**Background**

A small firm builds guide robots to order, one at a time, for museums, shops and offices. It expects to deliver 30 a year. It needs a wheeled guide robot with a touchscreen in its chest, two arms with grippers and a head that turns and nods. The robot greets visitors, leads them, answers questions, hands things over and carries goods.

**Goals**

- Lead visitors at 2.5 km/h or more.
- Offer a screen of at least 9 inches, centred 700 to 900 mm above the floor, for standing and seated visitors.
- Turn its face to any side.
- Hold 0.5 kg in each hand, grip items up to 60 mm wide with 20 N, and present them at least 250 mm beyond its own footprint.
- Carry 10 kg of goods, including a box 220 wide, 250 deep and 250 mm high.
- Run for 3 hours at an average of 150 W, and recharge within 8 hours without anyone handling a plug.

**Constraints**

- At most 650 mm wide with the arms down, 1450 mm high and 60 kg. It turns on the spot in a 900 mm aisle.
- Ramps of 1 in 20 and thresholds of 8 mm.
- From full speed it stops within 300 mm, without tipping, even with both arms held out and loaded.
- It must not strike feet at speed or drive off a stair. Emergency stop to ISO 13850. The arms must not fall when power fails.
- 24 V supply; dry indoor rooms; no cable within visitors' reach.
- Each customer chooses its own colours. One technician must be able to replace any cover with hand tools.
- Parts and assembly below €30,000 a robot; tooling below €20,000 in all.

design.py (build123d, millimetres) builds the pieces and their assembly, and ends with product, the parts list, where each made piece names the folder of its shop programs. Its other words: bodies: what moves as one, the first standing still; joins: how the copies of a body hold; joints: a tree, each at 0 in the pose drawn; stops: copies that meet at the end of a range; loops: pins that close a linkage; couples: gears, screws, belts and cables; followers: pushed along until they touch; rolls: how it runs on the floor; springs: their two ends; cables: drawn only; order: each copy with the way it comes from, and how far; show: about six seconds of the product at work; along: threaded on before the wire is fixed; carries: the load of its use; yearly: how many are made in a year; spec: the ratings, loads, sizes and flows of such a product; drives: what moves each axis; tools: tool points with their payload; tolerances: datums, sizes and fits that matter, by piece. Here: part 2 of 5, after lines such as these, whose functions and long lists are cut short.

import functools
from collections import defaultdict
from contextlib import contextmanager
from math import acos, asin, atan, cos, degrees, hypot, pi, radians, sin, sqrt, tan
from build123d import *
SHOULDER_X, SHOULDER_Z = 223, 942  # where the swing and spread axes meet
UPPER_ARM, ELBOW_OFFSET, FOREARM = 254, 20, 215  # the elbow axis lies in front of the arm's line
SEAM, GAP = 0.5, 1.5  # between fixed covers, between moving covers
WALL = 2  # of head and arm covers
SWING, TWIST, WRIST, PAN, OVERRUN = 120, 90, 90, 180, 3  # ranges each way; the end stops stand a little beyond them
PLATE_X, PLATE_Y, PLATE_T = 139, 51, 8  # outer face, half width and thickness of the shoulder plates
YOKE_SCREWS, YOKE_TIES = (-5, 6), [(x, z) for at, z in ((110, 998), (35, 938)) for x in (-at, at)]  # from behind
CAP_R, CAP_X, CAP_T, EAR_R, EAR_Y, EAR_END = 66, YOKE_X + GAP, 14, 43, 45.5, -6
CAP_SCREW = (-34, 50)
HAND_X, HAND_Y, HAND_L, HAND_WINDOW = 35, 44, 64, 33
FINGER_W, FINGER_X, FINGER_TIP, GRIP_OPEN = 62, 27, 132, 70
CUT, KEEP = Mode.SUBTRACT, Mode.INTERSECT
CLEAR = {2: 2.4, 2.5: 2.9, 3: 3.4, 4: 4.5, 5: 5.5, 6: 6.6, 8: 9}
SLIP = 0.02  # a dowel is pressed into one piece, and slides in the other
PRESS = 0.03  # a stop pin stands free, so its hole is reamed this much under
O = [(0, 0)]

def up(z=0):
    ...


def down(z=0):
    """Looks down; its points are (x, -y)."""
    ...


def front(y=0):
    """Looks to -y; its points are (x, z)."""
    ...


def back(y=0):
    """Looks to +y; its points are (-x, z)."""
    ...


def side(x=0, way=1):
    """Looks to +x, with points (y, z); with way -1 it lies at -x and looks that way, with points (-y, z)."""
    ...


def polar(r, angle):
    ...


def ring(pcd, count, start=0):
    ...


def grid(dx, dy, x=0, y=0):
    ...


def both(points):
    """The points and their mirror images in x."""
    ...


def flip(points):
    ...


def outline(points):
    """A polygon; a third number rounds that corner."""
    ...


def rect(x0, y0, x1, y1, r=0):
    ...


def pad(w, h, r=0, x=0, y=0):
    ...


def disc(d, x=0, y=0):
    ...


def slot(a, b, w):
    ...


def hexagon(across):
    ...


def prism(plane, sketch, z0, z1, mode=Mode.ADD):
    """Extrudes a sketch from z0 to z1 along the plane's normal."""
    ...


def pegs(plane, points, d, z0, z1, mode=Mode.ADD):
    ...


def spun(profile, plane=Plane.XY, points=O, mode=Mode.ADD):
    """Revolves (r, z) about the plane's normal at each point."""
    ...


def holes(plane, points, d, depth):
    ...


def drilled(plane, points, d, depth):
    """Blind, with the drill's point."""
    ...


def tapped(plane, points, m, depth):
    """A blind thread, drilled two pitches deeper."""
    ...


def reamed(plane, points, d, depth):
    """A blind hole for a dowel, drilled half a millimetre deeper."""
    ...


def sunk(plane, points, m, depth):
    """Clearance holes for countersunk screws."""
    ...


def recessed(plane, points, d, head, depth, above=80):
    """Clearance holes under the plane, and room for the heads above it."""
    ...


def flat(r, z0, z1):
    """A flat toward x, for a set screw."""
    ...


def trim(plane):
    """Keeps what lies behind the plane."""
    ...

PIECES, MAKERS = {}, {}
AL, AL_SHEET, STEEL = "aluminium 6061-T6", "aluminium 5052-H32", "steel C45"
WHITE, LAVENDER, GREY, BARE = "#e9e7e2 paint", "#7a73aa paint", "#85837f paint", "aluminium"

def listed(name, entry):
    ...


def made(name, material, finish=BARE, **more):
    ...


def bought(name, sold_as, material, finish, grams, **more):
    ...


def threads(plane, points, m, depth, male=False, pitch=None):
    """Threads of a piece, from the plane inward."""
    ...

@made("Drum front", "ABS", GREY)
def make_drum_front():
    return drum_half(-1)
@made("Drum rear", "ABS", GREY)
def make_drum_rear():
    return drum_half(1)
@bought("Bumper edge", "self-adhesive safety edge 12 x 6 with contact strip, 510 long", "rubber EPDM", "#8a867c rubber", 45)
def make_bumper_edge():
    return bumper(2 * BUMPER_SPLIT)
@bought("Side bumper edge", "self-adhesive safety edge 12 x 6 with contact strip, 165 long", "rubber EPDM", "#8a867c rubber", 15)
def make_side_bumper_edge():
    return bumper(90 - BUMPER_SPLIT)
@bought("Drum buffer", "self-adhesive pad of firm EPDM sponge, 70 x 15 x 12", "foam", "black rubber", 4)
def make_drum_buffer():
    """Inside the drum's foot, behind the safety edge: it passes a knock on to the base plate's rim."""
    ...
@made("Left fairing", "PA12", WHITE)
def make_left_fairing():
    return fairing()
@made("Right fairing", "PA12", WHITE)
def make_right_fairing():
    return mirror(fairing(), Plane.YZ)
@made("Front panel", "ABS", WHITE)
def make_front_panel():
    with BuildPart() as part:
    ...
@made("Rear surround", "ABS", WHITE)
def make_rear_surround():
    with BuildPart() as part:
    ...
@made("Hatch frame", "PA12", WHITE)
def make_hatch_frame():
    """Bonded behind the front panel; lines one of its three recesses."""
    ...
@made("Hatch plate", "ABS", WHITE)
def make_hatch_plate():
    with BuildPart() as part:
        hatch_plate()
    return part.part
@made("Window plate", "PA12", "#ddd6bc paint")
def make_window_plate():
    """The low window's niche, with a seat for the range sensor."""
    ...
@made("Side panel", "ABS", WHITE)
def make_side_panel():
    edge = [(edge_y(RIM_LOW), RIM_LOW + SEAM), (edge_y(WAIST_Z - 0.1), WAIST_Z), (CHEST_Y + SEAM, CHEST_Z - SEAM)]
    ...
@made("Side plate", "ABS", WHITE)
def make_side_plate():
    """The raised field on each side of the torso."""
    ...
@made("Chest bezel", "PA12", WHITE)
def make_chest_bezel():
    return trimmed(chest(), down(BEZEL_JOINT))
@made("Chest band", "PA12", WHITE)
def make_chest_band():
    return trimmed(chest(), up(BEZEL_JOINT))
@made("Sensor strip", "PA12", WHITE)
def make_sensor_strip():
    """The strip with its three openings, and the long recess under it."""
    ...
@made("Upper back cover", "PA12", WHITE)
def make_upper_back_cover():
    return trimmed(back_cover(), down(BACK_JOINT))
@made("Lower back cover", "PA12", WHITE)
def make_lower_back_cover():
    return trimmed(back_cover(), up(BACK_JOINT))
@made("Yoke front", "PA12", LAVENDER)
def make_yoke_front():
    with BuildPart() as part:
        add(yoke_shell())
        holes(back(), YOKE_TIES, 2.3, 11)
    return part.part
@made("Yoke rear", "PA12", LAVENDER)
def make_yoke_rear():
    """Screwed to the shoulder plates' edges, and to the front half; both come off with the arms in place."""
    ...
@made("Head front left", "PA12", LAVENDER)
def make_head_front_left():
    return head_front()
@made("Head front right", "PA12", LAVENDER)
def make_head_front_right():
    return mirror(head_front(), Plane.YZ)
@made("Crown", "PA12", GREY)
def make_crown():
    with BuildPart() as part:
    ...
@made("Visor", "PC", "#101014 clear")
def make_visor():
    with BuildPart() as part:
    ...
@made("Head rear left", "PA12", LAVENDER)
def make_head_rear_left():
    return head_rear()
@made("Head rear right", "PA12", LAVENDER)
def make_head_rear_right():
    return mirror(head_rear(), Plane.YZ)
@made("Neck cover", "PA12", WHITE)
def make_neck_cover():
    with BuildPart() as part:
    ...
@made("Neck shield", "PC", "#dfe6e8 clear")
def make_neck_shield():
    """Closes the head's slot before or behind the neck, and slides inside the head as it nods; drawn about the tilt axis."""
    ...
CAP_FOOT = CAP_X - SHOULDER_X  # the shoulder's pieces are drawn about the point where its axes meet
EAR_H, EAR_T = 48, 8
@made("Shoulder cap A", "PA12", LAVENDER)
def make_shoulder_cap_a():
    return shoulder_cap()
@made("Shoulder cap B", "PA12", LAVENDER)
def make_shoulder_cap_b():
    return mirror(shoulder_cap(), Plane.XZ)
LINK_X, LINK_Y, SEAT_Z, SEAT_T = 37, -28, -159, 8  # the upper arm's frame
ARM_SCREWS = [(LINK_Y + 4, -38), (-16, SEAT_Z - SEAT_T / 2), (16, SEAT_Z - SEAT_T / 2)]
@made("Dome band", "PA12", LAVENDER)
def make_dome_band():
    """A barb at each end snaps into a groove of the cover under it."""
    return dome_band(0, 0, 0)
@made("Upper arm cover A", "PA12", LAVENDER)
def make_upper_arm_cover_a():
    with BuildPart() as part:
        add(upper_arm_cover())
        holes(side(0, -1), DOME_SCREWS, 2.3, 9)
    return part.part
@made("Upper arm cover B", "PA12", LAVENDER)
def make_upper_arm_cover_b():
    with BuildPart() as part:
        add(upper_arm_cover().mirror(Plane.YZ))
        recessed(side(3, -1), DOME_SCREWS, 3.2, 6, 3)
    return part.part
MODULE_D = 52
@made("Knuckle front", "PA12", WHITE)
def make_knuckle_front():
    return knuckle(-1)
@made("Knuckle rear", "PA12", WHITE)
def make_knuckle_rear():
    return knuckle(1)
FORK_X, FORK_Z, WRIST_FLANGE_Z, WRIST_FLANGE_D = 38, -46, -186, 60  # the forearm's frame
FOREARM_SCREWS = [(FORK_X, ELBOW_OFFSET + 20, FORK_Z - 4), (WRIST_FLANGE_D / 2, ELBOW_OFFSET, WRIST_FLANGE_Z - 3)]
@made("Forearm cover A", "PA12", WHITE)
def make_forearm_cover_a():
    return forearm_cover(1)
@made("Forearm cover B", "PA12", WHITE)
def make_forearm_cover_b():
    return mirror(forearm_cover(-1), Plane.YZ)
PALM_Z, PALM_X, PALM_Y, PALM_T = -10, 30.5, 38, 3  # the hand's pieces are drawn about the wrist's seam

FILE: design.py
PIVOT_X, PIVOT_Z, DRIVE_PIN_R, SECTOR_W = 16, -34, 6.2, 6
HAND_SCREWS = [(27, -25), (27, 25)]
LINK_L, LINK_PIVOT, LINK_PIN_D, LINK_PLAY = 42, (25.5, -22), 3, 0.3  # root and link form a parallelogram, so the pads stay parallel
ROOT_END, LINK_END = (PIVOT_X, PIVOT_Z - LINK_L), (LINK_PIVOT[0], LINK_PIVOT[1] - LINK_L)
FINGER_OPEN = round(degrees(asin(GRIP_OPEN / 2 / LINK_L)), 1)
FINGER_TOP, TONGUE_Y, LUG_Y, LINK_NECK_Y, LINK_FACE = -68.5, 22, 24, 17, 32


@functools.cache
def hand_body(inset=0):
    x, y, foot = HAND_X - inset, HAND_Y - inset, -HAND_L - inset
    with BuildPart() as part:
        loft([up(-GAP - inset) * pad(2 * x, 2 * y, 11 - inset), up(-28) * pad(2 * x + 1, 2 * y + 1, 11 - inset), up(foot) * pad(2 * x - 7, 2 * y - 2, 9 - inset)])
        fillet(part.edges().group_by(Axis.Z)[-1], 6 - inset)
    return part.part


@made("Hand cover", "PA12", WHITE)
def make_hand_cover():
    with BuildPart() as part:
        pegs(up(PALM_Z), HAND_SCREWS, 9, 0, 10)
        add(hand_body(1), mode=KEEP)
        add(hand_body() - hand_body(WALL))
        trim(side(-SEAM / 2, -1))
        holes(up(), O, 42, 5)
        prism(side(), rect(-HAND_WINDOW, -90, HAND_WINDOW, -16, 3), 10, 50, CUT)
        recessed(up(PALM_Z + 3), HAND_SCREWS, CLEAR[3], 6.2, 3)
    return part.part


def link_pin_holes(*points):
    pegs(front(), points, LINK_PIN_D + LINK_PLAY, -40, 40, CUT)


@made("Finger root", "PA12", WHITE)
def make_finger_root():
    """The driven link; it holds the worm wheel in its middle slot."""
    w, pivot = FINGER_W / 2 + 1, (PIVOT_X, PIVOT_Z)
    with BuildPart() as part:
        prism(front(), slot(pivot, ROOT_END, 10), -TONGUE_Y, TONGUE_Y)
        prism(front(), disc(13, *pivot) + slot(pivot, (PIVOT_X, PIVOT_Z - 17), 10), -w, w)
        cheek = outline([pivot, (PIVOT_X + 7, PIVOT_Z + 1), (LINK_FACE - 1, PIVOT_Z - 8, 5), (LINK_FACE - 1, PIVOT_Z - 17, 2), (PIVOT_X, PIVOT_Z - 17)])
        for span in ((LINK_NECK_Y + 0.5, w), (-w, -LINK_NECK_Y - 0.5)):  # they fill the outer link's windows
            prism(front(), cheek, *span)
        prism(front(), slot((0, PIVOT_Z), pivot, 25), -SECTOR_W / 2 - 0.3, SECTOR_W / 2 + 0.3, CUT)
        pegs(front(), [pivot], 7.3, -40, 40, CUT)
        link_pin_holes((PIVOT_X, PIVOT_Z - DRIVE_PIN_R), ROOT_END)
    return part.part


@made("Finger link", "PA12", WHITE)
def make_finger_link():
    """The outer link: narrow in the middle, where the root shows on each side."""
    w, (x, top), (_, foot) = FINGER_W / 2 + 1, LINK_PIVOT, LINK_END
    with BuildPart() as part:
        prism(front(), rect(x - 4, top - 4, LINK_FACE, top + 4, 3.9), -w, w)
        prism(front(), rect(x + 2, foot, LINK_FACE, top), -LINK_NECK_Y, LINK_NECK_Y)
        prism(front(), outline([(x - 4, foot + 12, 2), (x - 4, foot - 4, 3.9), (LINK_FACE, foot - 4, 3.9), (LINK_FACE, foot + 12, 2)]), -w, w)
        prism(front(), disc(8.6, x, foot) + rect(x - 5, foot - 5, LINK_FACE + 1, foot - 1) + outline([(x - 5, foot - 2), (x, foot - 2), (x, foot + 4.3), (x - 5, foot + 7)]), -LUG_Y - LINK_PLAY, LUG_Y + LINK_PLAY, CUT)
        link_pin_holes(LINK_PIVOT, LINK_END)
    return part.part


PAD_Z0, PAD_Z1, PAD_T = -104, -126, 2


@made("Finger", "PA12", GREY)
def make_finger():
    w, x = FINGER_W / 2, LINK_END[0]
    with BuildPart() as part:
        prism(front(), outline([(7, FINGER_TOP, 2), (FINGER_X, FINGER_TOP), (FINGER_X, -100, 60), (FINGER_X - 7, -FINGER_TIP), (PAD_T + 0.2, -FINGER_TIP), (PAD_T + 0.2, PAD_Z0 + 2), (7, PAD_Z0 + 10)]), -w, w)
        prism(side(), outline(both([(w, -HAND_L), (w - 1, -100, 60), (w - 7, -FINGER_TIP, 15)])), 0, 40, KEEP)
        fillet([e for e in part.edges() if e.bounding_box().min.X > 15 and (abs((e @ 0.5).Y) > 10 or (e @ 0.5).Z < 1 - FINGER_TIP)], 4)
        prism(front(), disc(8, *LINK_END) + rect(x - 4, FINGER_TOP, FINGER_X, LINK_END[1]), -LUG_Y, LUG_Y)
        prism(front(), rect(0, ROOT_END[1] - 6, x - 4, -HAND_L, 2), -TONGUE_Y - LINK_PLAY, TONGUE_Y + LINK_PLAY, CUT)
        prism(front(), outline([(9.5, -80), (x - 4, -80), (FINGER_X - 2.5, -86, 2), (FINGER_X - 2.5, -100), (FINGER_X - 8, 4 - FINGER_TIP, 3), (5, 4 - FINGER_TIP, 2), (5, PAD_Z0), (9.5, PAD_Z0 + 8)]), -20, 20, CUT)  # hollow
        link_pin_holes(ROOT_END, LINK_END)
    return part.part


LINK_PIN_L = FINGER_W - 1


@made("Link pin", "stainless steel 304", "bright steel")
def make_link_pin():
    with BuildPart() as part:
        pegs(up(), O, LINK_PIN_D, -LINK_PIN_L / 2, LINK_PIN_L / 2)
    return part.part


@made("Finger pad", "rubber NBR", "dark grey rubber")
def make_finger_pad():
    with BuildPart() as part:
        prism(up(), pad(42, PAD_Z0 - PAD_Z1, 6), 0, PAD_T)
    return part.part


# ================================================================ standard parts
HEADS = {2: (3.8, 1.5), 2.5: (4.5, 2), 3: (5.5, 2.5), 4: (7, 3), 5: (8.5, 4), 6: (10, 5), 8: (13, 6)}  # cap head, key
SMALL_KEYS = {2: 0.9, 3: 2, 4: 2.5, 5: 3, 6: 4}
STANDARDS = {"Cap": "ISO4762 M", "Button": "ISO7380 M", "Sunk": "ISO10642 M", "Set": "ISO4026 M", "Tapping": "TAPPING "}


def make_screw(kind, m, length):
    r = m / 2
    tip = [(0, -length), (0.78 * r, -length), (r, 0.22 * r - length)]
    with BuildPart() as part:
        if kind == "Tapping":
            top = 0.82 * m
            spun([(0, -length), (0.3, -length), (r, 0.8 * m - length), (r, 0), (0.95 * m, 0), (0.95 * m, top, 0.4 * m), (0, top)])
            prism(up(top), pad(m, 0.25 * m) + pad(0.25 * m, m), -0.4 * m, 0, CUT)
        else:
            head, top, key = {"Cap": ([(r, 0), (HEADS[m][0] / 2, 0), (HEADS[m][0] / 2, m), (0, m)], m, HEADS[m][1]),
                              "Button": ([(r, 0), (0.95 * m, 0), (0.95 * m, 0.1 * m), (0.75 * m, 0.38 * m), (0.42 * m, 0.55 * m), (0, 0.55 * m)], 0.55 * m, SMALL_KEYS.get(m)),
                              "Sunk": ([(r, -0.62 * m), (1.12 * m, 0), (0, 0)], 0, SMALL_KEYS.get(m)),
                              "Set": ([(r, 0), (0, 0)], 0, 0.48 * m)}[kind]
            spun(tip + head)
            prism(up(top), hexagon(key), -0.42 * m, 0, CUT)
    return part.part


def screw(kind, m, length):
    name = f"{kind} screw {'' if kind == 'Tapping' else 'M'}{m}x{length}"
    if name not in PIECES:
        listed(name, {"bought": f"{STANDARDS[kind]}{m}x{length}", "finish": "zinc steel"})(lambda: make_screw(kind, m, length))
    return name


def tube(bore, d, z0, z1):
    return [(bore / 2, z0), (d / 2, z0), (d / 2, z1), (bore / 2, z1)]


def revolved(profile):
    with BuildPart() as part:
        spun(profile)
    return part.part


def spacer(m, length):
    name, d = f"Spacer M{m}x{length}", {2.5: 5, 3: 6, 4: 8}[m]
    if name not in PIECES:
        bought(name, f"aluminium spacer {d} x {m + 0.2} x {length}", "aluminium", BARE, round(length * d * d / 630, 1))(lambda: revolved(tube(m + 0.2, d, 0, length)))
    return name


def dowel(d, length, hard=False):
    name, r = f"{'Stop pin' if hard else 'Dowel'} {d}x{length}", d / 2
    hardened = {"bought": f"hardened dowel pin {d} m6 x {length}, steel, ISO 8734", "material": "hardened steel, 60 HRC", "grams": round(d * d * length / 163, 2)}
    if name not in PIECES:
        profile = [(0, 0), (0.8 * r, 0), (r, 0.2 * r), (r, length - 0.2 * r), (0.8 * r, length), (0, length)]
        listed(name, {**(hardened if hard else {"bought": f"ISO2338 {d}x{length}"}), "finish": "bright steel"})(lambda: revolved(profile))
    return name


def shoulder_screw(length):
    """The shoulder stands on z = 0."""
    name = f"Shoulder screw 6x{length}"

    @bought(name, f"shoulder screw 6 x {length}, M5, ISO 7379, 12.9", "alloy steel 12.9", "blackened steel", round(3.6 + 0.23 * length, 1), threads=threads(up(-2.4), O, 5, 7.1, True))
    def make_shoulder_screw():
        with BuildPart() as part:
            spun([(0, -9.5), (2, -9.5), (2.5, -9), (2.5, -2.4), (1.93, -2.4), (1.93, 0), (2.985, 0), (2.985, length), (5, length), (5, length + 4.5), (0, length + 4.5)])
            prism(up(length + 4.5), hexagon(3), -2.4, 0, CUT)
        return part.part
    return name


CLINCH = {3: 4.2, 4: 5.4}  # holes in the sheet


def clinch_nut(m):
    """Its body lies on the sheet's back at z = 0, its knurled shank in the hole."""
    name, (d, height), shank = f"Clinch nut M{m}", {3: (6.3, 1.5), 4: (7.9, 2)}[m], 0.9
    if name not in PIECES:
        profile = [(m / 2, height), (d / 2, height), (d / 2, 0), (CLINCH[m] / 2, 0), (CLINCH[m] / 2, -shank), (m / 2, -shank)]
        listed(name, {"bought": f"CLINCH M{m}", "finish": "zinc steel"})(lambda: revolved(profile))
    return name


def snap_bush(hole, sheet):
    """Lines a cable hole: its flange lies on z = 0, and the barbs of its four legs catch behind the sheet."""
    name, r, end = f"Snap bush {hole}", hole / 2 - 0.1, -sheet - 2.5

    @bought(name, f"nylon snap bush for a {hole} hole in {sheet} mm sheet", "PA6", "white plastic", round(hole / 40, 1), flexible=True)
    def make_snap_bush():
        with BuildPart() as part:
            spun([(r - 0.8, 1, 0.8), (r + 1.5, 1), (r + 1.5, 0), (r, 0), (r, -sheet - 0.1), (r + 0.55, -sheet - 0.1), (r - 0.2, end), (r - 0.8, end)])
            prism(up(), pad(2 * hole, 1.5) + pad(1.5, 2 * hole), end, 0, CUT)
        return part.part
    return name


HEAD_BUSH, WRIST_BUSH = snap_bush(20, 3), snap_bush(16, 3)


@bought("Cable sleeve", "slit flanged nylon sleeve 10 x 12 x 14", "PA6", "white plastic", 0.8)
def make_cable_sleeve():
    """Goes round the cable once its plugs have passed the 12 mm bore."""
    with BuildPart() as part:
        spun([(5, 1, 0.8), (7.2, 1), (7.2, 0), (5.96, 0), (5.96, -14), (5, -14, 0.5)])
        prism(up(), rect(-0.5, 0, 0.5, 8), -14, 1, CUT)
    return part.part


def flanged_bush(name):
    bought(name, "flanged composite bush 6 x 8 x 8, flange 12", "mild steel strip with sintered bronze and PTFE lining", "tin-plated steel", 1.8)(
        lambda: revolved([(3, 1, 0.5), (6, 1), (6, 0), (4.02, 0), (4.02, -6.4), (3.8, -7), (3, -7)]))


def bearing(number, bore, d, width, sold_as=None, grams=None, flange=None):
    """Inner and outer ring, standing on z = 0."""
    names, split = (f"Bearing {number} inner ring", f"Bearing {number} outer ring"), bore + 0.32 * (d - bore)
    race = lambda r, w: [(r, width / 2 + w), (r - 0.12 * (d - bore) / 2, width / 2), (r, width / 2 - w)]  # the row of balls
    inner, outer = tube(bore, split, 0, width), tube(split + 0.1, d, 0, width) + race(split / 2 + 0.05, width / 8)
    inner[2:2] = race(split / 2, width / 8)[::-1]
    if flange:
        outer[2:3] = [(d / 2, width - flange[1]), (flange[0] / 2, width - flange[1]), (flange[0] / 2, width)]
    for name, profile, share in zip(names, (inner, outer), (0.3, 0.7)):
        entry = {"bought": sold_as, "material": "bearing steel", "grams": round(share * grams, 1)} if sold_as else {"bought": f"BEARING {number}"}
        listed(name, {**entry, "finish": "bright steel"})(functools.partial(revolved, profile))
    return names


WHEEL_BEARING = bearing("6002", 15, 32, 9)
NECK_BEARING = bearing("6806", 30, 42, 7, "thin section bearing 30 x 42 x 7, radial, 2.9 kN", 26)
TILT_BEARING = bearing("F688", 8, 16, 5, "flanged ball bearing F688, 8 x 16 x 5", 4.5, (18, 1))
PIN_BEARING = bearing("6802", 15, 24, 5)
OUTPUT_BEARING = bearing("25x41", 25, 41, 8, "thin section bearing 25 x 41 x 8, four-point, 2.9 kN", 36)
ROTOR_BEARING = bearing("686", 6, 13, 5)
EAR_BEARING = bearing("6704", 20, 27, 4, "thin section bearing 20 x 27 x 4, radial, 1.4 kN", 6)
WRIST_BEARING = bearing("6804", 20, 32, 7)


@listed("Lock nut M8", {"bought": "ISO7040 M8", "finish": "zinc steel"})
def make_lock_nut_m8():
    with BuildPart() as part:
        prism(up(), hexagon(13) - disc(8), 0, 6.8)
        spun([(4, 6.8), (6.1, 6.8), (6.1, 8.3), (5.2, 9.2), (4, 9.2)])
    return part.part


@listed("Thin nut M8", {"bought": "ISO4035 M8", "finish": "zinc steel"})
def make_thin_nut_m8():
    with BuildPart() as part:
        prism(up(), hexagon(13) - disc(8), 0, 4)
    return part.part


# ---------------------------------------------------------------- toothed belts, 2 mm pitch and 6 wide
def pitch_r(teeth):
    return teeth / pi


def belt_centres(big, small, length):
    span, step = length - big - small, pitch_r(big) - pitch_r(small)
    return round((span + sqrt(span**2 - 8 * step**2)) / 4, 1)


def pulley_rim(teeth):
    """Flanges and teeth, from z = 0 to 9."""
    r = pitch_r(teeth) - 0.254
    spun([(0, 0), (r + 1.8, 0), (r + 1.8, 1), (r, 1), (r, 8), (r + 1.8, 8), (r + 1.8, 9), (0, 9)])
    pegs(up(), ring(2 * r - 0.3, teeth, 180 / teeth), 1.2, 1, 8, CUT)


def pulley(name, teeth, bore, hub, hub_length, m, boss=None, pin=None):
    """With a hub above the teeth, whose set screw points along x; a pin's hole lies opposite."""
    z = 9 + hub_length / 2

    @bought(name, f"timing pulley GT2, {teeth} teeth, 6 mm belt, bore {bore}" + bool(pin) * f", pin hole {pin}", "aluminium 6061", BARE, round(teeth**2 / 130 + 4), threads=threads(side(hub / 2), [(0, z)], m, (hub - bore) / 2))
    def make_pulley():
        with BuildPart() as part:
            pulley_rim(teeth)
            pegs(up(9), O, hub, 0, hub_length)
            if boss:
                pegs(up(), O, boss[0], -boss[1], 0)
            holes(up(30), O, bore, 60)
            holes(side(hub / 2), [(0, z)], m, hub / 2)
            if pin:
                holes(side(hub / 2, -1), [(0, z)], pin, hub / 2)
        return part.part
    return name, m, z


def belt(name, big, small, length):
    """Round the big pulley on the axis and the small one at -y."""
    centres = belt_centres(big, small, length)

    def loop(out):
        r1, r2 = pitch_r(big) + out, pitch_r(small) + out
        a = -degrees(asin((r1 - r2) / centres))
        (x1, y1), (x2, y2) = polar(r1, a), polar(r2, a)
        with BuildSketch() as sketch:
            with BuildLine():
                ThreePointArc((x1, y1), (0, r1), (-x1, y1))
                ThreePointArc((x2, y2 - centres), (0, -centres - r2), (-x2, y2 - centres))
                Line((x1, y1), (x2, y2 - centres))
                Line((-x1, y1), (-x2, y2 - centres))
            make_face()
        return sketch.sketch

    @bought(name, f"timing belt round-tooth 2 mm, 6 wide, endless, {length} long, {length // 2} teeth", "rubber", "black rubber", 1.7, flexible=True)
    def make_belt():
        with BuildPart() as part:
            prism(up(), loop(0.6) - loop(-0.254), 1.5, 7.5)
        return part.part
    return centres


def gear_outline(teeth, backlash):
    """Involute teeth of module 1; one tooth points along x."""
    r = teeth / 2
    base, root, tip = r * cos(radians(20)), r - 1.25, r + 1
    involute = lambda a: tan(a) - a
    half = lambda at: degrees((pi / 2 - backlash) / (2 * r) + involute(radians(20)) - involute(acos(min(1, base / at))))
    low = max(base, root)
    flank = [low, (low + tip) / 2 - 0.2, tip]
    with BuildSketch() as sketch:
        with BuildLine():
            for k in range(teeth):
                a, b = 360 * k / teeth, 360 * (k + 1) / teeth
                ThreePointArc(*[polar(at, a - half(at)) for at in flank])
                Line(polar(tip, a - half(tip)), polar(tip, a + half(tip)))
                ThreePointArc(*[polar(at, a + half(at)) for at in flank])
                Polyline(polar(low, a + half(low)), polar(root, a + half(low)), polar(root, b - half(low)), polar(low, b - half(low)))
        make_face()
    return sketch.sketch


def gear_motor(name, sold_as, d, length, shaft, reach, boss, spots, m, grams):
    """Face on z = 0, shaft toward +z with its flat toward x; gearbox, motor and encoder behind."""
    @bought(name, sold_as, "steel", "grey steel", grams - 5, threads=threads(up(), spots, m, 2 * m))
    def make_case():
        r = d / 2
        with BuildPart() as part:
            spun([(shaft / 2 + 0.05, 2), (boss / 2, 2), (boss / 2, 0), (r, 0), (r, -0.42 * length), (r - 0.5, -0.42 * length), (r - 0.5, 8 - length), (r - 2, 8 - length), (r - 2, -length), (0, -length), (0, -6.1), (shaft / 2 + 0.05, -6.1)])
            holes(up(), spots, m, 2 * m)
        return part.part

    @bought(f"{name} shaft", sold_as, STEEL, "bright steel", round(shaft**2 * (reach + 6) / 170, 1))
    def make_shaft():
        with BuildPart() as part:
            pegs(up(), O, shaft, -6, reach)
            flat(shaft / 2 - 0.5, 4, reach)
        return part.part


def strip(plane, path, t, r, z0, z1):
    """Sheet of thickness t, folded along a centre line with inside radius r."""
    points = [Vector(p) for p in path]
    ways = [(b - a).normalized() for a, b in zip(points, points[1:])]

    def edge(sign):
        corners = []
        for k, p in enumerate(points):
            a, b = ways[max(k - 1, 0)], ways[min(k, len(ways) - 1)]
            q = p + Vector(-a.Y - b.Y, a.X + b.X) * (sign * t / 2 / (1 + a.dot(b)))
            corners.append((q.X, q.Y, 0 if a is b else r if a.cross(b).Z * sign > 0 else r + t))
        return corners
    prism(plane, outline(edge(1) + edge(-1)[::-1]), z0, z1)


# ================================================================ shoulder drive, four times
# Drawn about the reducer's axis, with the carrying plate from z = -8 to 0 and the motor at -y.
REDUCER_D, OUTPUT_Z, OUTPUT_D, INPUT_Z = 54, CAP_X + GAP - PLATE_X, 45, -32.5
FLANGE_SCREWS, OUTPUT_THREADS, INPUT_SCREWS = ring(64, 8, 22.5), ring(34, 8), ring(20.5, 3, 90)
OUTPUT_SCREWS = [p for p in OUTPUT_THREADS if abs(p[1]) > 1]
SHOULDER_C = belt("Shoulder belt", 60, 24, 214)
MOTOR_FACE, MOTOR_PLATE_T, MOTOR_SCREWS, MOTOR_POSTS = -28, 3, ring(34, 3, 90), grid(61, 28, 0, -SHOULDER_C)
SHOULDER_PINION = pulley("Shoulder pinion", 24, 6, 16, 6, 3)
HOLLOW_UNIT = "strain wave reducer, high-torque hollow unit 14, 100 to 1, 14 N m mean load and 36 peak, bore 14, on a crossed roller bearing"
SERVO = "flat brushless motor 45 mm, 24 V 30 W, 0.09 N m at 1.3 A, with 0.2 N m spring brake and multi-turn encoder"


@bought("Reducer housing", HOLLOW_UNIT, "alloy steel", "grey steel", 483)
def make_reducer_housing():
    r = REDUCER_D / 2 - 0.01
    with BuildPart() as part:
        spun([(13.6, -26), (r - 1, -26), (r, -25), (r, 0), (37, 0), (37, 7), (r, 7), (r, 17), (OUTPUT_D / 2 + 0.1, 17), (OUTPUT_D / 2 + 0.1, 9), (13.6, 9)])
        holes(up(7), FLANGE_SCREWS, 3.5, 7)
    return part.part


@bought("Reducer output", HOLLOW_UNIT, "bearing steel", "bright steel", 142, threads=threads(up(OUTPUT_Z), OUTPUT_THREADS, 3, 6))
def make_reducer_output():
    with BuildPart() as part:
        spun(tube(18.2, OUTPUT_D - 0.02, 9.1, OUTPUT_Z))
        holes(up(OUTPUT_Z), OUTPUT_THREADS, 3, 6)
    return part.part


@bought("Reducer input", HOLLOW_UNIT, "alloy steel", "bright steel", 74, threads=threads(down(INPUT_Z), flip(INPUT_SCREWS), 3, 5))
def make_reducer_input():
    with BuildPart() as part:
        spun([(7, INPUT_Z), (13.5, INPUT_Z), (13.5, 8.9), (9, 8.9), (9, 12), (7, 12)])
        holes(down(INPUT_Z), flip(INPUT_SCREWS), 3, 5)
    return part.part


@bought("Reducer pulley", "timing pulley GT2, 60 teeth, 6 mm belt, flange type, bore 14", "aluminium 6061", BARE, 24)
def make_reducer_pulley():
    with BuildPart() as part:
        pulley_rim(60)
        spun(tube(27.03, 31, -3, 0))
        holes(up(9), O, 14, 9)
        recessed(up(6), flip(INPUT_SCREWS), CLEAR[3], 6, 6)
    return part.part


@bought("Shoulder motor", SERVO, "steel and copper", "black steel", 148, threads=threads(up(), MOTOR_SCREWS, 3, 6))
def make_shoulder_motor():
    with BuildPart() as part:
        spun([(3.05, 2), (7.98, 2), (7.98, 0), (22.5, 0), (22.5, -22), (3.05, -22)])
        holes(up(), MOTOR_SCREWS, 3, 6)
    return part.part


@bought("Shoulder brake", SERVO, "steel and copper", "zinc steel", 70)
def make_shoulder_brake():
    return revolved(tube(6.1, 43, -33, -22))


@bought("Shoulder encoder", SERVO, "PBT", "black plastic", 10)
def make_shoulder_encoder():
    return revolved([(3.05, -33), (17, -33), (17, -39), (0, -39), (0, -36.2), (3.05, -36.2)])


@bought("Shoulder motor shaft", SERVO, STEEL, "bright steel", 12)
def make_shoulder_motor_shaft():
    with BuildPart() as part:
        pegs(up(), O, 6, -36, 19)
        flat(2.5, 8, 19)
    return part.part


GUARD_D, GUARD_WALL, GUARD_Z0, GUARD_Z1 = 13, 0.5, INPUT_Z - 12, OUTPUT_Z - 0.2
GUARD_COLLAR = [(6.8, 0), (9.07, 0), (9.07, -6.1), (8.7, -6.5), (6.9, -6.5), (6.53, -6.1), (6.53, -0.3)]


@made("Guard tube", "stainless steel 304", "bright steel")
def make_guard_tube():
    """Turns with the swing drive's output, and keeps the arm's cable off the fast input shaft."""
    return revolved(tube(GUARD_D - 2 * GUARD_WALL, GUARD_D, GUARD_Z0, GUARD_Z1))


@made("Guard collar", AL)
def make_guard_collar():
    return revolved(GUARD_COLLAR)


SWING_PIN_R, SWING_PIN_D, SWING_STOP_T = 40, 6, 3
SWING_STOP_SCREWS = [p for p in FLANGE_SCREWS if p[0] > 20]


def stop_lug(r0, r1, pin_r, pin_d, free):
    """A sector about x, whose ends a pin meets after that angle each way from -x."""
    half = 180 - free
    sector = (disc(2 * r1) - disc(2 * r0)) & outline([(0, 0), polar(3 * r1, -half), (3 * r1, 0), polar(3 * r1, half)])
    return sector - [slot(polar(pin_r / 2, a), polar(2 * pin_r, a), pin_d) for a in (-half, half)]


@made("Swing stop", "mild steel S235", "zinc steel")
def make_swing_stop():
    """Lies on the reducer's flange, under two of its screws."""
    with BuildPart() as part:
        prism(up(), stop_lug(REDUCER_D / 2 + 0.2, SWING_PIN_R + 3.5, SWING_PIN_R, SWING_PIN_D, SWING + OVERRUN), 0, SWING_STOP_T)
        holes(up(SWING_STOP_T), SWING_STOP_SCREWS, 3.2, SWING_STOP_T)
    return part.part


@made("Motor plate", AL_SHEET)
def make_motor_plate():
    """Its slots set the belt's tension."""
    with BuildPart() as part:
        prism(up(), pad(73, 45, 5), 0, MOTOR_PLATE_T)
        holes(up(MOTOR_PLATE_T), O, 16.2, MOTOR_PLATE_T)
        sunk(up(MOTOR_PLATE_T), MOTOR_SCREWS, 3, MOTOR_PLATE_T)
        for x, y in MOTOR_POSTS:
            prism(up(), slot((x, y + SHOULDER_C - 1), (x, y + SHOULDER_C + 1), CLEAR[4]), 0, MOTOR_PLATE_T, CUT)
    return part.part


def led_in(plane, d, depth, x=0, y=0):
    """A bored seat with a lead-in chamfer."""
    spun([(0, 0), (d / 2 + 0.4, 0), (d / 2, -0.4), (d / 2, -depth), (0, -depth)], plane, [(x, y)], CUT)


def drive_seat():
    led_in(up(), REDUCER_D, PLATE_T)
    holes(up(), FLANGE_SCREWS, 3, PLATE_T)
    holes(up(), MOTOR_POSTS, 4, PLATE_T)


BEAM_Z, BEAM_T, NECK_PLATE_Z, NECK_PLATE_T = 839, 6, 980, 5
PLATE_FOOT, PLATE_TOP = (37, BEAM_Z + BEAM_T - SHOULDER_Z), (40, NECK_PLATE_Z - SHOULDER_Z)  # corners of its milled edges
PLATE_FEET, PLATE_DOWELS = both([(-22, -PLATE_T / 2)]), both([(-31, -PLATE_T / 2)])


@made("Shoulder plate", AL)
def make_shoulder_plate():
    """Carries the swing drive, between beam and neck plate."""
    foot, top = PLATE_FOOT[1], PLATE_TOP[1]
    with BuildPart() as part:
        prism(up(), outline(both([PLATE_FOOT, (PLATE_FOOT[0], -40, 10), (PLATE_Y, -14, 10), (PLATE_Y, 14, 10), PLATE_TOP])), -PLATE_T, 0)
        drive_seat()
        holes(up(), [(0, -SHOULDER_C)], 48, PLATE_T)
        for way in (1, -1):
            tapped(side(PLATE_Y, way), [(way * z, -PLATE_T / 2) for z in YOKE_SCREWS], 3, 6)
        tapped(front(foot), PLATE_FEET, 4, 10)
        reamed(front(foot), PLATE_DOWELS, 4 + SLIP, 8.5)
        tapped(back(top), PLATE_FEET, 4, 9)
    return part.part


LINK_FEET, LINK_DOWELS = both([(-32.5, -PLATE_T / 2)]), both([(-27, -PLATE_T / 2)])


@made("Upper arm link", AL)
def make_upper_arm_link():
    """Carries the spread drive; its legs stand with milled feet on the twist drive's seat."""
    with BuildPart() as part:
        prism(up(), disc(2 * LINK_X) + rect(-LINK_X, SEAT_Z, LINK_X, 0) - slot((0, -SHOULDER_C), (0, 2 * SEAT_Z), 48), -PLATE_T, 0)
        drive_seat()
        tapped(front(SEAT_Z), LINK_FEET, 4, 10)
        reamed(front(SEAT_Z), LINK_DOWELS, 3 + SLIP, 6.5)
        for way in (1, -1):
            tapped(side(LINK_X, way), [(way * ARM_SCREWS[0][1], -PLATE_T / 2)], 3, 6)
    return part.part


# ---------------------------------------------------------------- shoulder bracket
BLOCK_T, PILOT = 11.5, 1.5
EAR_BOLTS, EAR_DOWELS = ([(CAP_FOOT + BLOCK_T / 2, way * at) for way in (-1, 1)] for at in (18, 9.5))
BLOCK_W, BLOCK_BORE, CHANNEL, EAR_SEAT_D, PIN_SEAT_D = 52, 20, 8, 16, 24.03  # its bearing is bonded
EAR_BLANK = slot((CAP_FOOT - 40, 0), (0, 0), EAR_H) & rect(CAP_FOOT, -30, 30, 30)


@made("Shoulder block", AL)
def make_shoulder_block():
    """On the swing drive's output; the cable leaves along its channel."""
    with BuildPart() as part:
        prism(up(), pad(2 * EAR_Y, BLOCK_W), 0, BLOCK_T)
        holes(down(), O, OUTPUT_D, PILOT)
        holes(up(BLOCK_T), O, BLOCK_BORE, BLOCK_T)
        recessed(up(BLOCK_T - 3.5), OUTPUT_SCREWS, CLEAR[3], 6, BLOCK_T)
        prism(up(BLOCK_T), rect(0, -CHANNEL / 2, EAR_Y, CHANNEL / 2), -CHANNEL, 0, CUT)
        holes(up(BLOCK_T), [(-SWING_PIN_R, 0)], SWING_PIN_D - PRESS, BLOCK_T)
        for way in (1, -1):
            tapped(side(EAR_Y, way), [(z, x - CAP_FOOT) for x, z in EAR_BOLTS], 5, 10)
            reamed(side(EAR_Y, way), [(z, x - CAP_FOOT) for x, z in EAR_DOWELS], 4, 8.5)
    return part.part


def ear():
    """Lies with its inner face on z = 0."""
    prism(up(), EAR_BLANK, 0, EAR_T)
    holes(up(EAR_T), EAR_BOLTS, CLEAR[5], EAR_T)
    holes(up(EAR_T), EAR_DOWELS, 4 + SLIP, EAR_T)
    tapped(front(-EAR_H / 2), [(CAP_SCREW[0], CAP_SCREW[1] - EAR_Y)], 3, 6)
    tapped(back(EAR_H / 2), [(-CAP_SCREW[0], CAP_SCREW[1] - EAR_Y)], 3, 6)


@made("Drive ear", AL)
def make_drive_ear():
    with BuildPart() as part:
        ear()
        holes(down(), O, OUTPUT_D, PILOT)
        holes(up(EAR_T), OUTPUT_SCREWS, CLEAR[3], EAR_T)
    return part.part


CABLE_SLOT = (CAP_FOOT + 4, CAP_FOOT + 22)


@made("Support ear", AL)
def make_support_ear():
    with BuildPart() as part:
        ear()
        led_in(down(), EAR_SEAT_D, EAR_T)
        prism(up(), rect(CAP_FOOT - 1, -4, CABLE_SLOT[1], 4, 3.9), 0, EAR_T, CUT)
    return part.part


REAR_Y, REAR_T, REAR_FOOT = 35, 6, 24  # the upper arm's rear plate
SUPPORT_PIN = [(6, 0), (7.2, 0), (7.49, -0.3), (7.49, -6), (8.7, -6), (9, -6.5), (9, -10.5), (8.025, -10.5), (8.025, -14.5), (7.7, -15.5), (7, -15.5), (6, -14)]


@made("Support pin", STEEL, "bright steel")
def make_support_pin():
    """Hollow for the arm's cable; pressed into the support ear. Its collar bears on the inner ring only."""
    return revolved(SUPPORT_PIN)


BOARD_L, BOARD_W, BOARD_T, BOARD_POST = 68, 50, 1.6, 4
BOARD_HOLES = grid(BOARD_L - 7, BOARD_W - 7)
# Every socket's mouth is at an edge of the board, and its plug lies flat.
SUPPLY_PLUGS, BUS_PLUGS = both([(-19, BOARD_W / 2)]), both([(-6, BOARD_W / 2)])
MOTOR_PLUGS = [(x, -BOARD_W / 2) for x in (-17.5, 0, 17.5)]
ENCODER_PLUGS, PLUG_H = [(-BOARD_L / 2, -9), (-BOARD_L / 2, 3), (BOARD_L / 2, -9)], 2.6
ARM_BOARD_Z, REAR_FEET, REAR_DOWELS = -66, both([(-18, REAR_T / 2)]), both([(-10, REAR_T / 2)])


@made("Upper arm rear plate", AL)
def make_upper_arm_rear_plate():
    """Lies with its inner face on z = 0; carries the support bearing and the joint driver."""
    with BuildPart() as part:
        prism(up(), disc(40) + outline(both([(20, 0), (33.5, -38, 8), (33.5, -94, 8), (REAR_FOOT, -117, 8), (REAR_FOOT, SEAT_Z)])) - pad(30, 46, 8, 0, -122), 0, REAR_T)
        led_in(up(REAR_T), PIN_SEAT_D, REAR_T)
        holes(up(REAR_T), [(x, y + ARM_BOARD_Z) for x, y in BOARD_HOLES], 2.5, REAR_T)
        tapped(front(SEAT_Z), REAR_FEET, 3, 7)
        reamed(front(SEAT_Z), REAR_DOWELS, 3 + SLIP, 6.5)
    return part.part


MOUNT_SCREWS = ring(61, 4, 45)
LEAD_NOTCH = rect(0, -4, MODULE_D / 2 + 6, 4, 2)  # in a drive's seat: the motor's and the brake's leads pass it as the drive goes in
SEAT_LINK = [(x, LINK_Y + PLATE_T / 2) for x, _ in LINK_FEET]
SEAT_REAR = [(x, REAR_Y + REAR_T / 2) for x, _ in REAR_FEET]
SEAT_DOWELS = [(x, LINK_Y + PLATE_T / 2) for x, _ in LINK_DOWELS] + [(x, REAR_Y + REAR_T / 2) for x, _ in REAR_DOWELS]

@made("Twist seat", AL)
def make_twist_seat():
    with BuildPart() as part:
        prism(up(), rect(-LINK_X, -35, LINK_X, REAR_Y + REAR_T + 0.5, 12), 0, SEAT_T)
        led_in(down(), MODULE_D, SEAT_T)
        prism(up(), LEAD_NOTCH, 0, SEAT_T, CUT)
        holes(up(SEAT_T), MOUNT_SCREWS + SEAT_DOWELS, 3, SEAT_T)
        holes(up(SEAT_T), SEAT_LINK, CLEAR[4], SEAT_T)
        holes(up(SEAT_T), SEAT_REAR, CLEAR[3], SEAT_T)
        for way in (1, -1):
            tapped(side(LINK_X, way), [(y, SEAT_T / 2) for y, _ in ARM_SCREWS[1:]], 3, 6)
    return part.part


# ================================================================ twist and elbow drive, four times
# Drawn with the output face on z = 0 and the motor toward -z.
MOUNT_Z, CUP_Z, SPLINE_Z, JOINT_Z, STATOR_Z, END_Z, MODULE_L = -10, -14, -31.2, -42, -51, -66, 85
FRONT_BEARING_Z, REAR_BEARING_Z, BRAKE_Z, LEAD_Z = -46.3, -76.5, -69.8, 4.8
NIP = 0.2  # the output bearing stands proud of its seat, so that the ring clamps it
NUT_M, NUT_PITCH, NUT_Z, NUT_END = 22, 0.5, -10, CUP_Z + 0.2  # the hub's nut clamps the inner ring; the cup seats on the hub's own face
WAVE_H, WAVE_FREE = 0.8, 1.1  # a wave washer, fitted and free; it presses on the rear rotor bearing's outer ring with 15 N, and is drawn free
SPIGOT = 3  # centres the motor housing in the gear housing, and the end cap in the motor housing
HUB_SCREWS, CUP_HOLES, SPLINE_SCREWS, RING_SCREWS, TIE_SCREWS = ring(20, 6), ring(12, 6, 30), ring(35, 6), ring(46.5, 4), ring(46, 4, 45)
CUP_SCREWS, CUP_DOWELS = [p for p in CUP_HOLES if abs(p[0]) > 1], [p for p in CUP_HOLES if abs(p[0]) < 1]
RING_T, TWIST_PIN_R = 3, 16.9
RING_BORE, RING_LUG_R = 37.8, 15.8  # clear of the twist's stop pin, and of hub and inner ring
THIN_BRAKE = "thin spring-applied brake 26 x 10, 0.06 N m, 24 V 2 W, D bore 8"
CUP_SET = "strain wave reducer in three loose parts, 28 mm cup and 40 mm ring, ratio 100, 5 N m"
FRAMELESS = "brushless motor as stator and rotor rings, 40 mm stack 8 long, 24 V 20 W, 0.1 N m at 1.2 A"
R_MODULE = MODULE_D / 2 - 0.015
GEAR_HOUSING = [(20.9, -4 - NIP), (33.6, -4 - NIP), (34, -4.6), (34, MOUNT_Z), (R_MODULE, MOUNT_Z), (R_MODULE, JOINT_Z + 0.3), (R_MODULE - 0.3, JOINT_Z), (20.4, JOINT_Z), (20, JOINT_Z + 0.4), (20, SPLINE_Z),
                (15, SPLINE_Z), (15, -15), (18.5, -15), (18.5, -12), (20.5, -12), (20.5, -4.6)]
MOTOR_HOUSING = [(20.4, 0), (R_MODULE - 0.3, 0), (R_MODULE, -0.3), (R_MODULE, END_Z - JOINT_Z), (19.985, END_Z - JOINT_Z), (19.985, END_Z - JOINT_Z - SPIGOT + 0.3), (19.7, END_Z - JOINT_Z - SPIGOT),
                 (17, END_Z - JOINT_Z - SPIGOT), (17, -25.7), (5.5, -25.7), (5.5, -24.7), (6.5, -24.7),
                 (6.5, END_Z - FRONT_BEARING_Z), (18.5, END_Z - FRONT_BEARING_Z), (18.5, END_Z - STATOR_Z), (20.025, END_Z - STATOR_Z), (20.025, -0.4)]  # drawn from its open end
END_CAP = [(18.5, SPIGOT), (19.7, SPIGOT), (20, SPIGOT - 0.3), (20, 0), (R_MODULE, 0), (R_MODULE, -4.5), (R_MODULE - 0.5, -5), (15.5, -5), (15.5, -8), (11, -8), (11, -10), (9.995, -10), (9.995, -18.6), (9.6, -19), (8.03, -19), (8.03, -13.5),
           (4.8, -13.5), (4.8, REAR_BEARING_Z - WAVE_H - END_Z), (6.5, REAR_BEARING_Z - WAVE_H - END_Z), (6.5, -4.1), (6.8, BRAKE_Z - END_Z), (13.03, BRAKE_Z - END_Z), (13.03, 0.4), (13.4, 0.8), (18.5, 0.8)]
LEAD_SLOT_W, LEAD_SLOT_DEEP = 3, 4
OUTPUT_HUB = [(0, 2), (5.6, 2), (5.985, 1.6), (5.985, 0), (14.7, 0), (15, -0.3), (15, -4), (12.5, -4), (12.5, NUT_Z + 0.3), (12.2, NUT_Z),
              (NUT_M / 2, NUT_Z), (NUT_M / 2, NUT_END + 0.3), (NUT_M / 2 - 0.3, NUT_END), (8.75, NUT_END), (8.75, CUP_Z), (2.99, CUP_Z), (2.99, -15.7), (2.7, -16), (0, -16)]
HUB_RELIEF = (21.2, NUT_Z - 1.3, NUT_Z)  # diameter and flanks of the thread's run-out
HUB_NUT = [(NUT_M / 2, NUT_Z - 0.4), (12.15, NUT_Z - 0.4), (12.45, NUT_Z - 0.7), (12.45, -12), (14.5, -12), (14.5, NUT_END), (NUT_M / 2, NUT_END)]
ROTOR_SHAFT = [(0, SPLINE_Z - 0.3), (2.2, SPLINE_Z - 0.3), (2.495, SPLINE_Z - 0.6), (2.495, -39.8), (2.8, -39.8), (3, -40.1), (3, FRONT_BEARING_Z), (4, FRONT_BEARING_Z), (4, -49), (9.5, -49), (9.5, STATOR_Z),
               (8.485, STATOR_Z), (8.485, -58.6), (8.1, -59), (4, -59), (4, REAR_BEARING_Z + 5), (3, REAR_BEARING_Z + 5), (3, REAR_BEARING_Z + 0.3), (2.7, REAR_BEARING_Z), (0, REAR_BEARING_Z)]
ROTOR_FLAT, BRAKE_FLAT = (2.1, -39.6, -35), (3.5, REAR_BEARING_Z + 4, -60)


@made("Gear housing", AL)
def make_gear_housing():
    with BuildPart() as part:
        spun(GEAR_HOUSING)
        holes(up(-4), MOUNT_SCREWS, CLEAR[3], 6)
        tapped(up(-4 - NIP), RING_SCREWS, 3, 6)
        tapped(down(SPLINE_Z), SPLINE_SCREWS, 2.5, 6)
        tapped(down(JOINT_Z), TIE_SCREWS, 2.5, 7)
    return part.part


@made("Motor housing", AL)
def make_motor_housing():
    with BuildPart() as part:
        spun(MOTOR_HOUSING)
        holes(up(), TIE_SCREWS, CLEAR[2.5], JOINT_Z - END_Z)
        holes(side(MODULE_D / 2), [(0, -LEAD_Z)], 4, 7)  # for the leads
    return part.part


@made("End cap", AL)
def make_end_cap():
    with BuildPart() as part:
        spun(END_CAP)
        holes(up(), TIE_SCREWS, CLEAR[2.5], 5)
        holes(side(MODULE_D / 2), [(0, -2.2)], 2.2, 14)  # for the brake's leads
        prism(down(-MODULE_L - END_Z), rect(0, -LEAD_SLOT_W / 2, 12, LEAD_SLOT_W / 2), -LEAD_SLOT_DEEP, 0, CUT)  # for the encoder's
    return part.part


@made("Output hub", "aluminium 7075-T6", threads=threads(down(NUT_END), O, NUT_M, HUB_RELIEF[1] - NUT_END, True, NUT_PITCH))
def make_output_hub():
    with BuildPart() as part:
        spun(OUTPUT_HUB)
        tapped(up(), HUB_SCREWS, 3, 5)
        spun(tube(HUB_RELIEF[0], NUT_M + 1, *HUB_RELIEF[1:]), mode=CUT)
        tapped(down(CUP_Z), CUP_SCREWS, 3, 7)
        reamed(down(CUP_Z), CUP_DOWELS, 3, 8.2)
    return part.part


@made("Hub nut", STEEL, "bright steel", threads=threads(down(NUT_END), O, NUT_M, HUB_NUT[0][1] - NUT_END, pitch=NUT_PITCH))
def make_hub_nut():
    """Clamps the output bearing's inner ring; a pin spanner turns it."""
    with BuildPart() as part:
        spun(HUB_NUT)
        drilled(down(NUT_END), ring(25.5, 4), 1.5, 1.1)
    return part.part


@bought("Wave washer", "wave spring washer for a 13 mm bearing seat, 12.6 x 10 x 0.2, 15 N", "spring steel", "bright steel", 0.07, flexible=True)
def make_wave_washer():
    t = 0.2
    wave = (WAVE_FREE - t) / 2
    rim = lambda r: Edge.make_spline([(*polar(r, a), wave + wave * cos(radians(3 * a))) for a in range(0, 360, 10)], periodic=True)
    with BuildPart() as part:
        extrude(Face.make_surface_from_curves(rim(5), rim(6.3)), t, dir=(0, 0, 1))
    return part.part


@made("Bearing ring", "aluminium 7075-T6")
def make_bearing_ring():
    """Its inner lug is the twist's end stop."""
    with BuildPart() as part:
        prism(up(), disc(54.8) - disc(RING_BORE) + Rot(Z=90) * stop_lug(RING_LUG_R, 20, TWIST_PIN_R, 3, TWIST + OVERRUN), 0, RING_T)
        sunk(up(RING_T), RING_SCREWS, 3, RING_T)
    return part.part


@made("Rotor shaft", STEEL, "bright steel")
def make_rotor_shaft():
    with BuildPart() as part:
        spun(ROTOR_SHAFT)
        flat(*ROTOR_FLAT)
        flat(*BRAKE_FLAT)
    return part.part


@bought("Circular spline", CUP_SET, "cast iron", "grey steel", 25)
def make_circular_spline():
    with BuildPart() as part:
        spun(tube(28, 39.98, -5, 0))
        holes(up(), SPLINE_SCREWS, CLEAR[2.5], 5)
    return part.part


@bought("Flexspline", CUP_SET, "alloy steel", "bright steel", 10, flexible=True)
def make_flexspline():
    top = CUP_Z - SPLINE_Z
    with BuildPart() as part:
        spun([(3, top), (8.75, top), (8.75, top - 0.3), (13.7, top - 0.3, 1.5), (13.7, 0.4), (13.87, 0), (13.87, -5), (13.37, -5), (13.37, top - 0.65, 1.2), (8.75, top - 0.65), (8.75, top - 2), (3, top - 2)])
        holes(up(top), CUP_SCREWS, CLEAR[3], 2)
        holes(up(top), CUP_DOWELS, 3 + SLIP, 2)
    return part.part


WAVE_SCREW_Z = -6.8


@bought("Wave generator", CUP_SET, "bearing steel", "bright steel", 15, threads=threads(side(6.25), [(0, WAVE_SCREW_Z)], 2, 3.75))
def make_wave_generator():
    with BuildPart() as part:
        spun([(2.5, 0), (13.27, 0), (13.27, -4.7), (12.2, -4.7), (12.2, -2.5), (10.7, -2.5), (10.7, -4.7), (6.25, -4.7), (6.25, -8.6), (2.5, -8.6)])
        holes(side(6.25), [(0, WAVE_SCREW_Z)], 2, 6)
    return part.part


@bought("Stator", FRAMELESS, "laminated steel and copper", "copper", 61)
def make_stator():
    return revolved([(12.75, 0), (13.5, 0), (13.5, 3.6, 1), (18, 3.6, 1), (18, 0), (20, 0), (20, -8), (18, -8), (18, -13.6), (13.5, -13.6), (13.5, -8), (12.75, -8)])


@bought("Rotor", FRAMELESS, "steel ring with neodymium magnets", "nickel", 22.4)
def make_rotor():
    return revolved(tube(17, 24.7, -8, 0))


@bought("Joint brake", THIN_BRAKE, "steel and copper", "zinc steel", 24)
def make_joint_brake():
    return revolved([(5.6, 0), (13, 0), (13, 10), (5.6, 10), (5.6, 8.1), (10.6, 8.1), (10.6, 6.9), (5.6, 6.9)])


@bought("Joint brake disc", THIN_BRAKE, "steel with friction linings", "grey steel", 4)
def make_joint_brake_disc():
    with BuildPart() as part:
        spun([(0, 3), (5.5, 3), (5.5, 7), (10.5, 7), (10.5, 8), (5.5, 8), (5.5, 9.5), (0, 9.5)])
        prism(up(), disc(8.03) - rect(BRAKE_FLAT[0] + 0.02, -5, 5, 5), 0, 10, CUT)
    return part.part


@bought("Encoder magnet", "diametrically magnetised disc magnet 5 x 2, N35H", "NdFeB", "nickel", 0.3)
def make_encoder_magnet():
    """Its poles lie across the axis, so that its field turns with the rotor."""
    return revolved(tube(0, 5, 0, 2))


@bought("Joint encoder", "on-axis magnetic encoder module 16 x 5, batteryless multi-turn, 14 bit, 3.3 V, side lead", "FR4 and PBT", "green plastic", 2)
def make_joint_encoder():
    return revolved(tube(0, 16, 0, 5))


# ================================================================ elbow and forearm
TWIST_Z = SEAT_Z - SEAT_T + MOUNT_Z  # the twist drive's output face
BRACKET_T, BRACKET_R, BRACKET_W = 6, 8, 50
BRACKET_Z, BRACKET_X = TWIST_Z + UPPER_ARM, FORK_X + MOUNT_Z
BRACKET_PATH = [(-17, BRACKET_Z - BRACKET_T / 2), (BRACKET_X - BRACKET_T / 2, BRACKET_Z - BRACKET_T / 2), (BRACKET_X - BRACKET_T / 2, -36)]


@made("Elbow bracket", AL_SHEET)
def make_elbow_bracket():
    y0, y1 = ELBOW_OFFSET - BRACKET_W / 2, ELBOW_OFFSET + BRACKET_W / 2
    with BuildPart() as part:
        strip(front(), BRACKET_PATH, BRACKET_T, BRACKET_R, -50, 50)
        prism(side(), disc(71) + (disc(77) & rect(0, -28, 40, 28)) + outline([(y0, 0), (20, 20), (y1, 35, 6), (y1, 100), (y0, 100)]), -40, 40, KEEP)
        holes(side(BRACKET_X), O, MODULE_D + 0.2, BRACKET_T)
        prism(side(BRACKET_X), LEAD_NOTCH, -BRACKET_T, 0, CUT)
        holes(side(BRACKET_X), MOUNT_SCREWS, 3, BRACKET_T)
        holes(up(BRACKET_Z), [(0, ELBOW_OFFSET)], 12, BRACKET_T)
        holes(up(BRACKET_Z), [(0, ELBOW_OFFSET + TWIST_PIN_R)], 3 - PRESS, BRACKET_T)
        holes(up(BRACKET_Z), [(x, y + ELBOW_OFFSET) for x, y in BRACKET_SCREWS], CLEAR[3], BRACKET_T)
    return part.part


BRACKET_SCREWS = [p for p in HUB_SCREWS if abs(p[1]) > 1]
FORK_T, CROSS_T, CHEEK_SEAT_D = 4, 8, 27.03  # its bearing is bonded
FORK_FRONT, FORK_REAR = -10, 46  # of the bridge
FORK_SCREWS, FORK_PINS = ([(y, FORK_Z - CROSS_T / 2) for y in ys] for ys in ((-5, 21.5), (2.5, 14)))


def fork_cheek():
    """The arm's cables pass behind its waist."""
    foot = FORK_Z - CROSS_T - 3
    prism(up(), disc(40) + outline([(-11, 0), (-11, foot, 2), (27.5, foot, 2), (27.5, FORK_Z, 4), (12, -34, 8), (12, 0)]), 0, FORK_T)
    holes(up(FORK_T), FORK_PINS, 3 + SLIP, FORK_T)


@made("Drive cheek", AL)
def make_drive_cheek():
    with BuildPart() as part:
        fork_cheek()
        sunk(up(FORK_T), FORK_SCREWS, 3, FORK_T)
        holes(up(FORK_T), O, 12, FORK_T)
        holes(up(FORK_T), BRACKET_SCREWS, CLEAR[3], FORK_T)
    return part.part


@made("Support cheek", AL)
def make_support_cheek():
    with BuildPart() as part:
        fork_cheek()
        sunk(down(), flip(FORK_SCREWS), 3, FORK_T)
        led_in(up(FORK_T), CHEEK_SEAT_D, FORK_T)
    return part.part


LINK_SCREWS, FORE_HOLE, STRUT = grid(36, 20, 0, 27), (0, 27), [(-6, -4.5)]


@made("Fork bridge", AL)
def make_fork_bridge():
    """Its milled ends and their dowels line the cheeks up."""
    with BuildPart() as part:
        prism(up(), rect(-FORK_X, FORK_FRONT, FORK_X, FORK_REAR), -CROSS_T, 0)
        holes(up(), LINK_SCREWS + STRUT, CLEAR[4], CROSS_T)
        prism(up(), pad(20, 36, 6, 0, 18), -CROSS_T, 0, CUT)
        for way in (1, -1):
            tapped(side(FORK_X, way), [(way * y, -CROSS_T / 2) for y in (*[p[0] for p in FORK_SCREWS], FOREARM_SCREWS[0][1])], 3, 7)
            reamed(side(FORK_X, way), [(way * y, -CROSS_T / 2) for y, _ in FORK_PINS], 3, 6.5)
    return part.part


FORE_T, FORE_R, FORE_WEB, FORE_FOOT = 3, 3, 53, -166
FORE_W, FORE_BOARD_Z = 58, -112  # a key reaches the board's screws past motor and strut
FORE_PATH = [(8, FORK_Z - CROSS_T - FORE_T / 2), (FORE_WEB - FORE_T / 2, FORK_Z - CROSS_T - FORE_T / 2), (FORE_WEB - FORE_T / 2, FORE_FOOT + FORE_T / 2), (-10, FORE_FOOT + FORE_T / 2)]
WRIST_TEETH, WRIST_POSTS, WRIST_MOTOR_TURN = (30, 17), ring(48, 4, 45)[:3], -45
WRIST_MOTOR = polar(sum(WRIST_TEETH) / 2, WRIST_MOTOR_TURN)
WRIST_MOTOR_SCREWS = ring(17, 4, 45)
gear_motor("Wrist motor", "planetary gear motor 22 mm, 24 V 5 W, 85 to 1, 0.7 N m, 50 rpm, multi-turn encoder", 22, 64, 4, 21, 12, WRIST_MOTOR_SCREWS, 2, 105)


@made("Forearm link", AL_SHEET)
def make_forearm_link():
    foot = up(FORE_FOOT + FORE_T).shift_origin((0, ELBOW_OFFSET, FORE_FOOT + FORE_T))
    motor = Plane(foot.location * Pos(*WRIST_MOTOR) * Rot(Z=WRIST_MOTOR_TURN))
    with BuildPart() as part:
        strip(side(), FORE_PATH, FORE_T, FORE_R, -FORE_W / 2, FORE_W / 2)
        prism(front(FORE_WEB), pad(BOARD_L, BOARD_W + 2, 3, 0, FORE_BOARD_Z), 0, FORE_T)
        holes(up(FORK_Z - CROSS_T), LINK_SCREWS, CLINCH[4], FORE_T)
        holes(up(FORK_Z - CROSS_T), [FORE_HOLE], 16, FORE_T)
        holes(front(FORE_WEB - FORE_T), [(x, y + FORE_BOARD_Z) for x, y in BOARD_HOLES], 2.5, FORE_T)
        holes(up(FORE_FOOT + FORE_T), STRUT, CLEAR[4], FORE_T)
        holes(foot, O, 16, FORE_T)
        holes(foot, WRIST_POSTS, CLEAR[3], FORE_T)
        holes(motor, O, 12.2, FORE_T)
        holes(motor, WRIST_MOTOR_SCREWS, CLEAR[2], FORE_T)
    return part.part


STRUT_D, STRUT_L = 8, FORK_Z - CROSS_T - FORE_FOOT - FORE_T


@made("Forearm strut", AL)
def make_forearm_strut():
    """Closes the link's open side."""
    with BuildPart() as part:
        pegs(up(), O, STRUT_D, 0, STRUT_L)
        tapped(up(STRUT_L), O, 4, 9)
        tapped(down(), O, 4, 9)
    return part.part


WRIST_L = 26
WRIST_HOUSING = [(16.4, 0), (29.6, 0), (WRIST_FLANGE_D / 2, -0.4), (WRIST_FLANGE_D / 2, -6), (22, -6), (22, -8), (19, -8), (19, 0.4 - WRIST_L), (18.6, -WRIST_L), (16.4, -WRIST_L), (16, 0.4 - WRIST_L), (16, 7 - WRIST_L), (14.5, 7 - WRIST_L), (14.5, -7), (16, -7), (16, -0.4)]
WRIST_FOOT = FOREARM + WRIST_FLANGE_Z - WRIST_L  # in the hand's coordinates
WRIST_SHAFT = [(7, 43), (9.6, 43), (9.995, 42.6), (9.995, WRIST_FOOT), (11.5, WRIST_FOOT), (11.5, -4), (18.7, -4), (19, -4.3), (19, PALM_Z + 0.3), (18.7, PALM_Z), (8.65, PALM_Z), (8.25, PALM_Z + 0.4), (8.25, 32.3), (7, 32.3)]
PALM_PCD, WRIST_FLAT = 30, (9.5, 31.2, 36.2)
PALM_SCREWS = ring(PALM_PCD, 4, 45)
WRIST_GEAR = [(10, 14), (16, 14), (16, 8), (13.5, 8), (13.5, 1), (11.5, 1), (11.5, 0), (10.4, 0), (10, 0.4)]
WRIST_PINION = [(2, 14.5), (9.5, 14.5), (9.5, 7.5), (6, 7.5), (6, 1.4), (5.6, 1), (2, 1)]
GEAR_SCREW_Z, BACKLASH = 4.5, 0.08
CROSS_PIN_Z, CROSS_PIN_R, WRIST_STOP_R = 5, 20.5, 20  # the cross pin keys gear and shaft together, keeps the hand on, and meets the end stops
WRIST_STOPS = [polar(WRIST_STOP_R, WRIST_MOTOR_TURN + 180 + way * (WRIST + OVERRUN + degrees(asin(3 / WRIST_STOP_R)))) for way in (-1, 1)]


@made("Wrist housing", AL)
def make_wrist_housing():
    with BuildPart() as part:
        spun(WRIST_HOUSING)
        holes(up(), WRIST_POSTS, 3, 6)
        reamed(up(), WRIST_STOPS, 3 - PRESS, 5.3)
        for way in (1, -1):
            tapped(side(WRIST_FLANGE_D / 2, way), [(0, -3)], 3, 6)
    return part.part


@made("Wrist shaft", "aluminium 7075-T6")
def make_wrist_shaft():
    """Hollow: the gripper's motor stands in it."""
    with BuildPart() as part:
        spun(WRIST_SHAFT)
        flat(*WRIST_FLAT)
        holes(side(10, -1), [(0, FOREARM + WRIST_FLANGE_Z + CROSS_PIN_Z)], 3, 5)
        holes(up(-4), ring(PALM_PCD, 4), 3, 6)
    return part.part
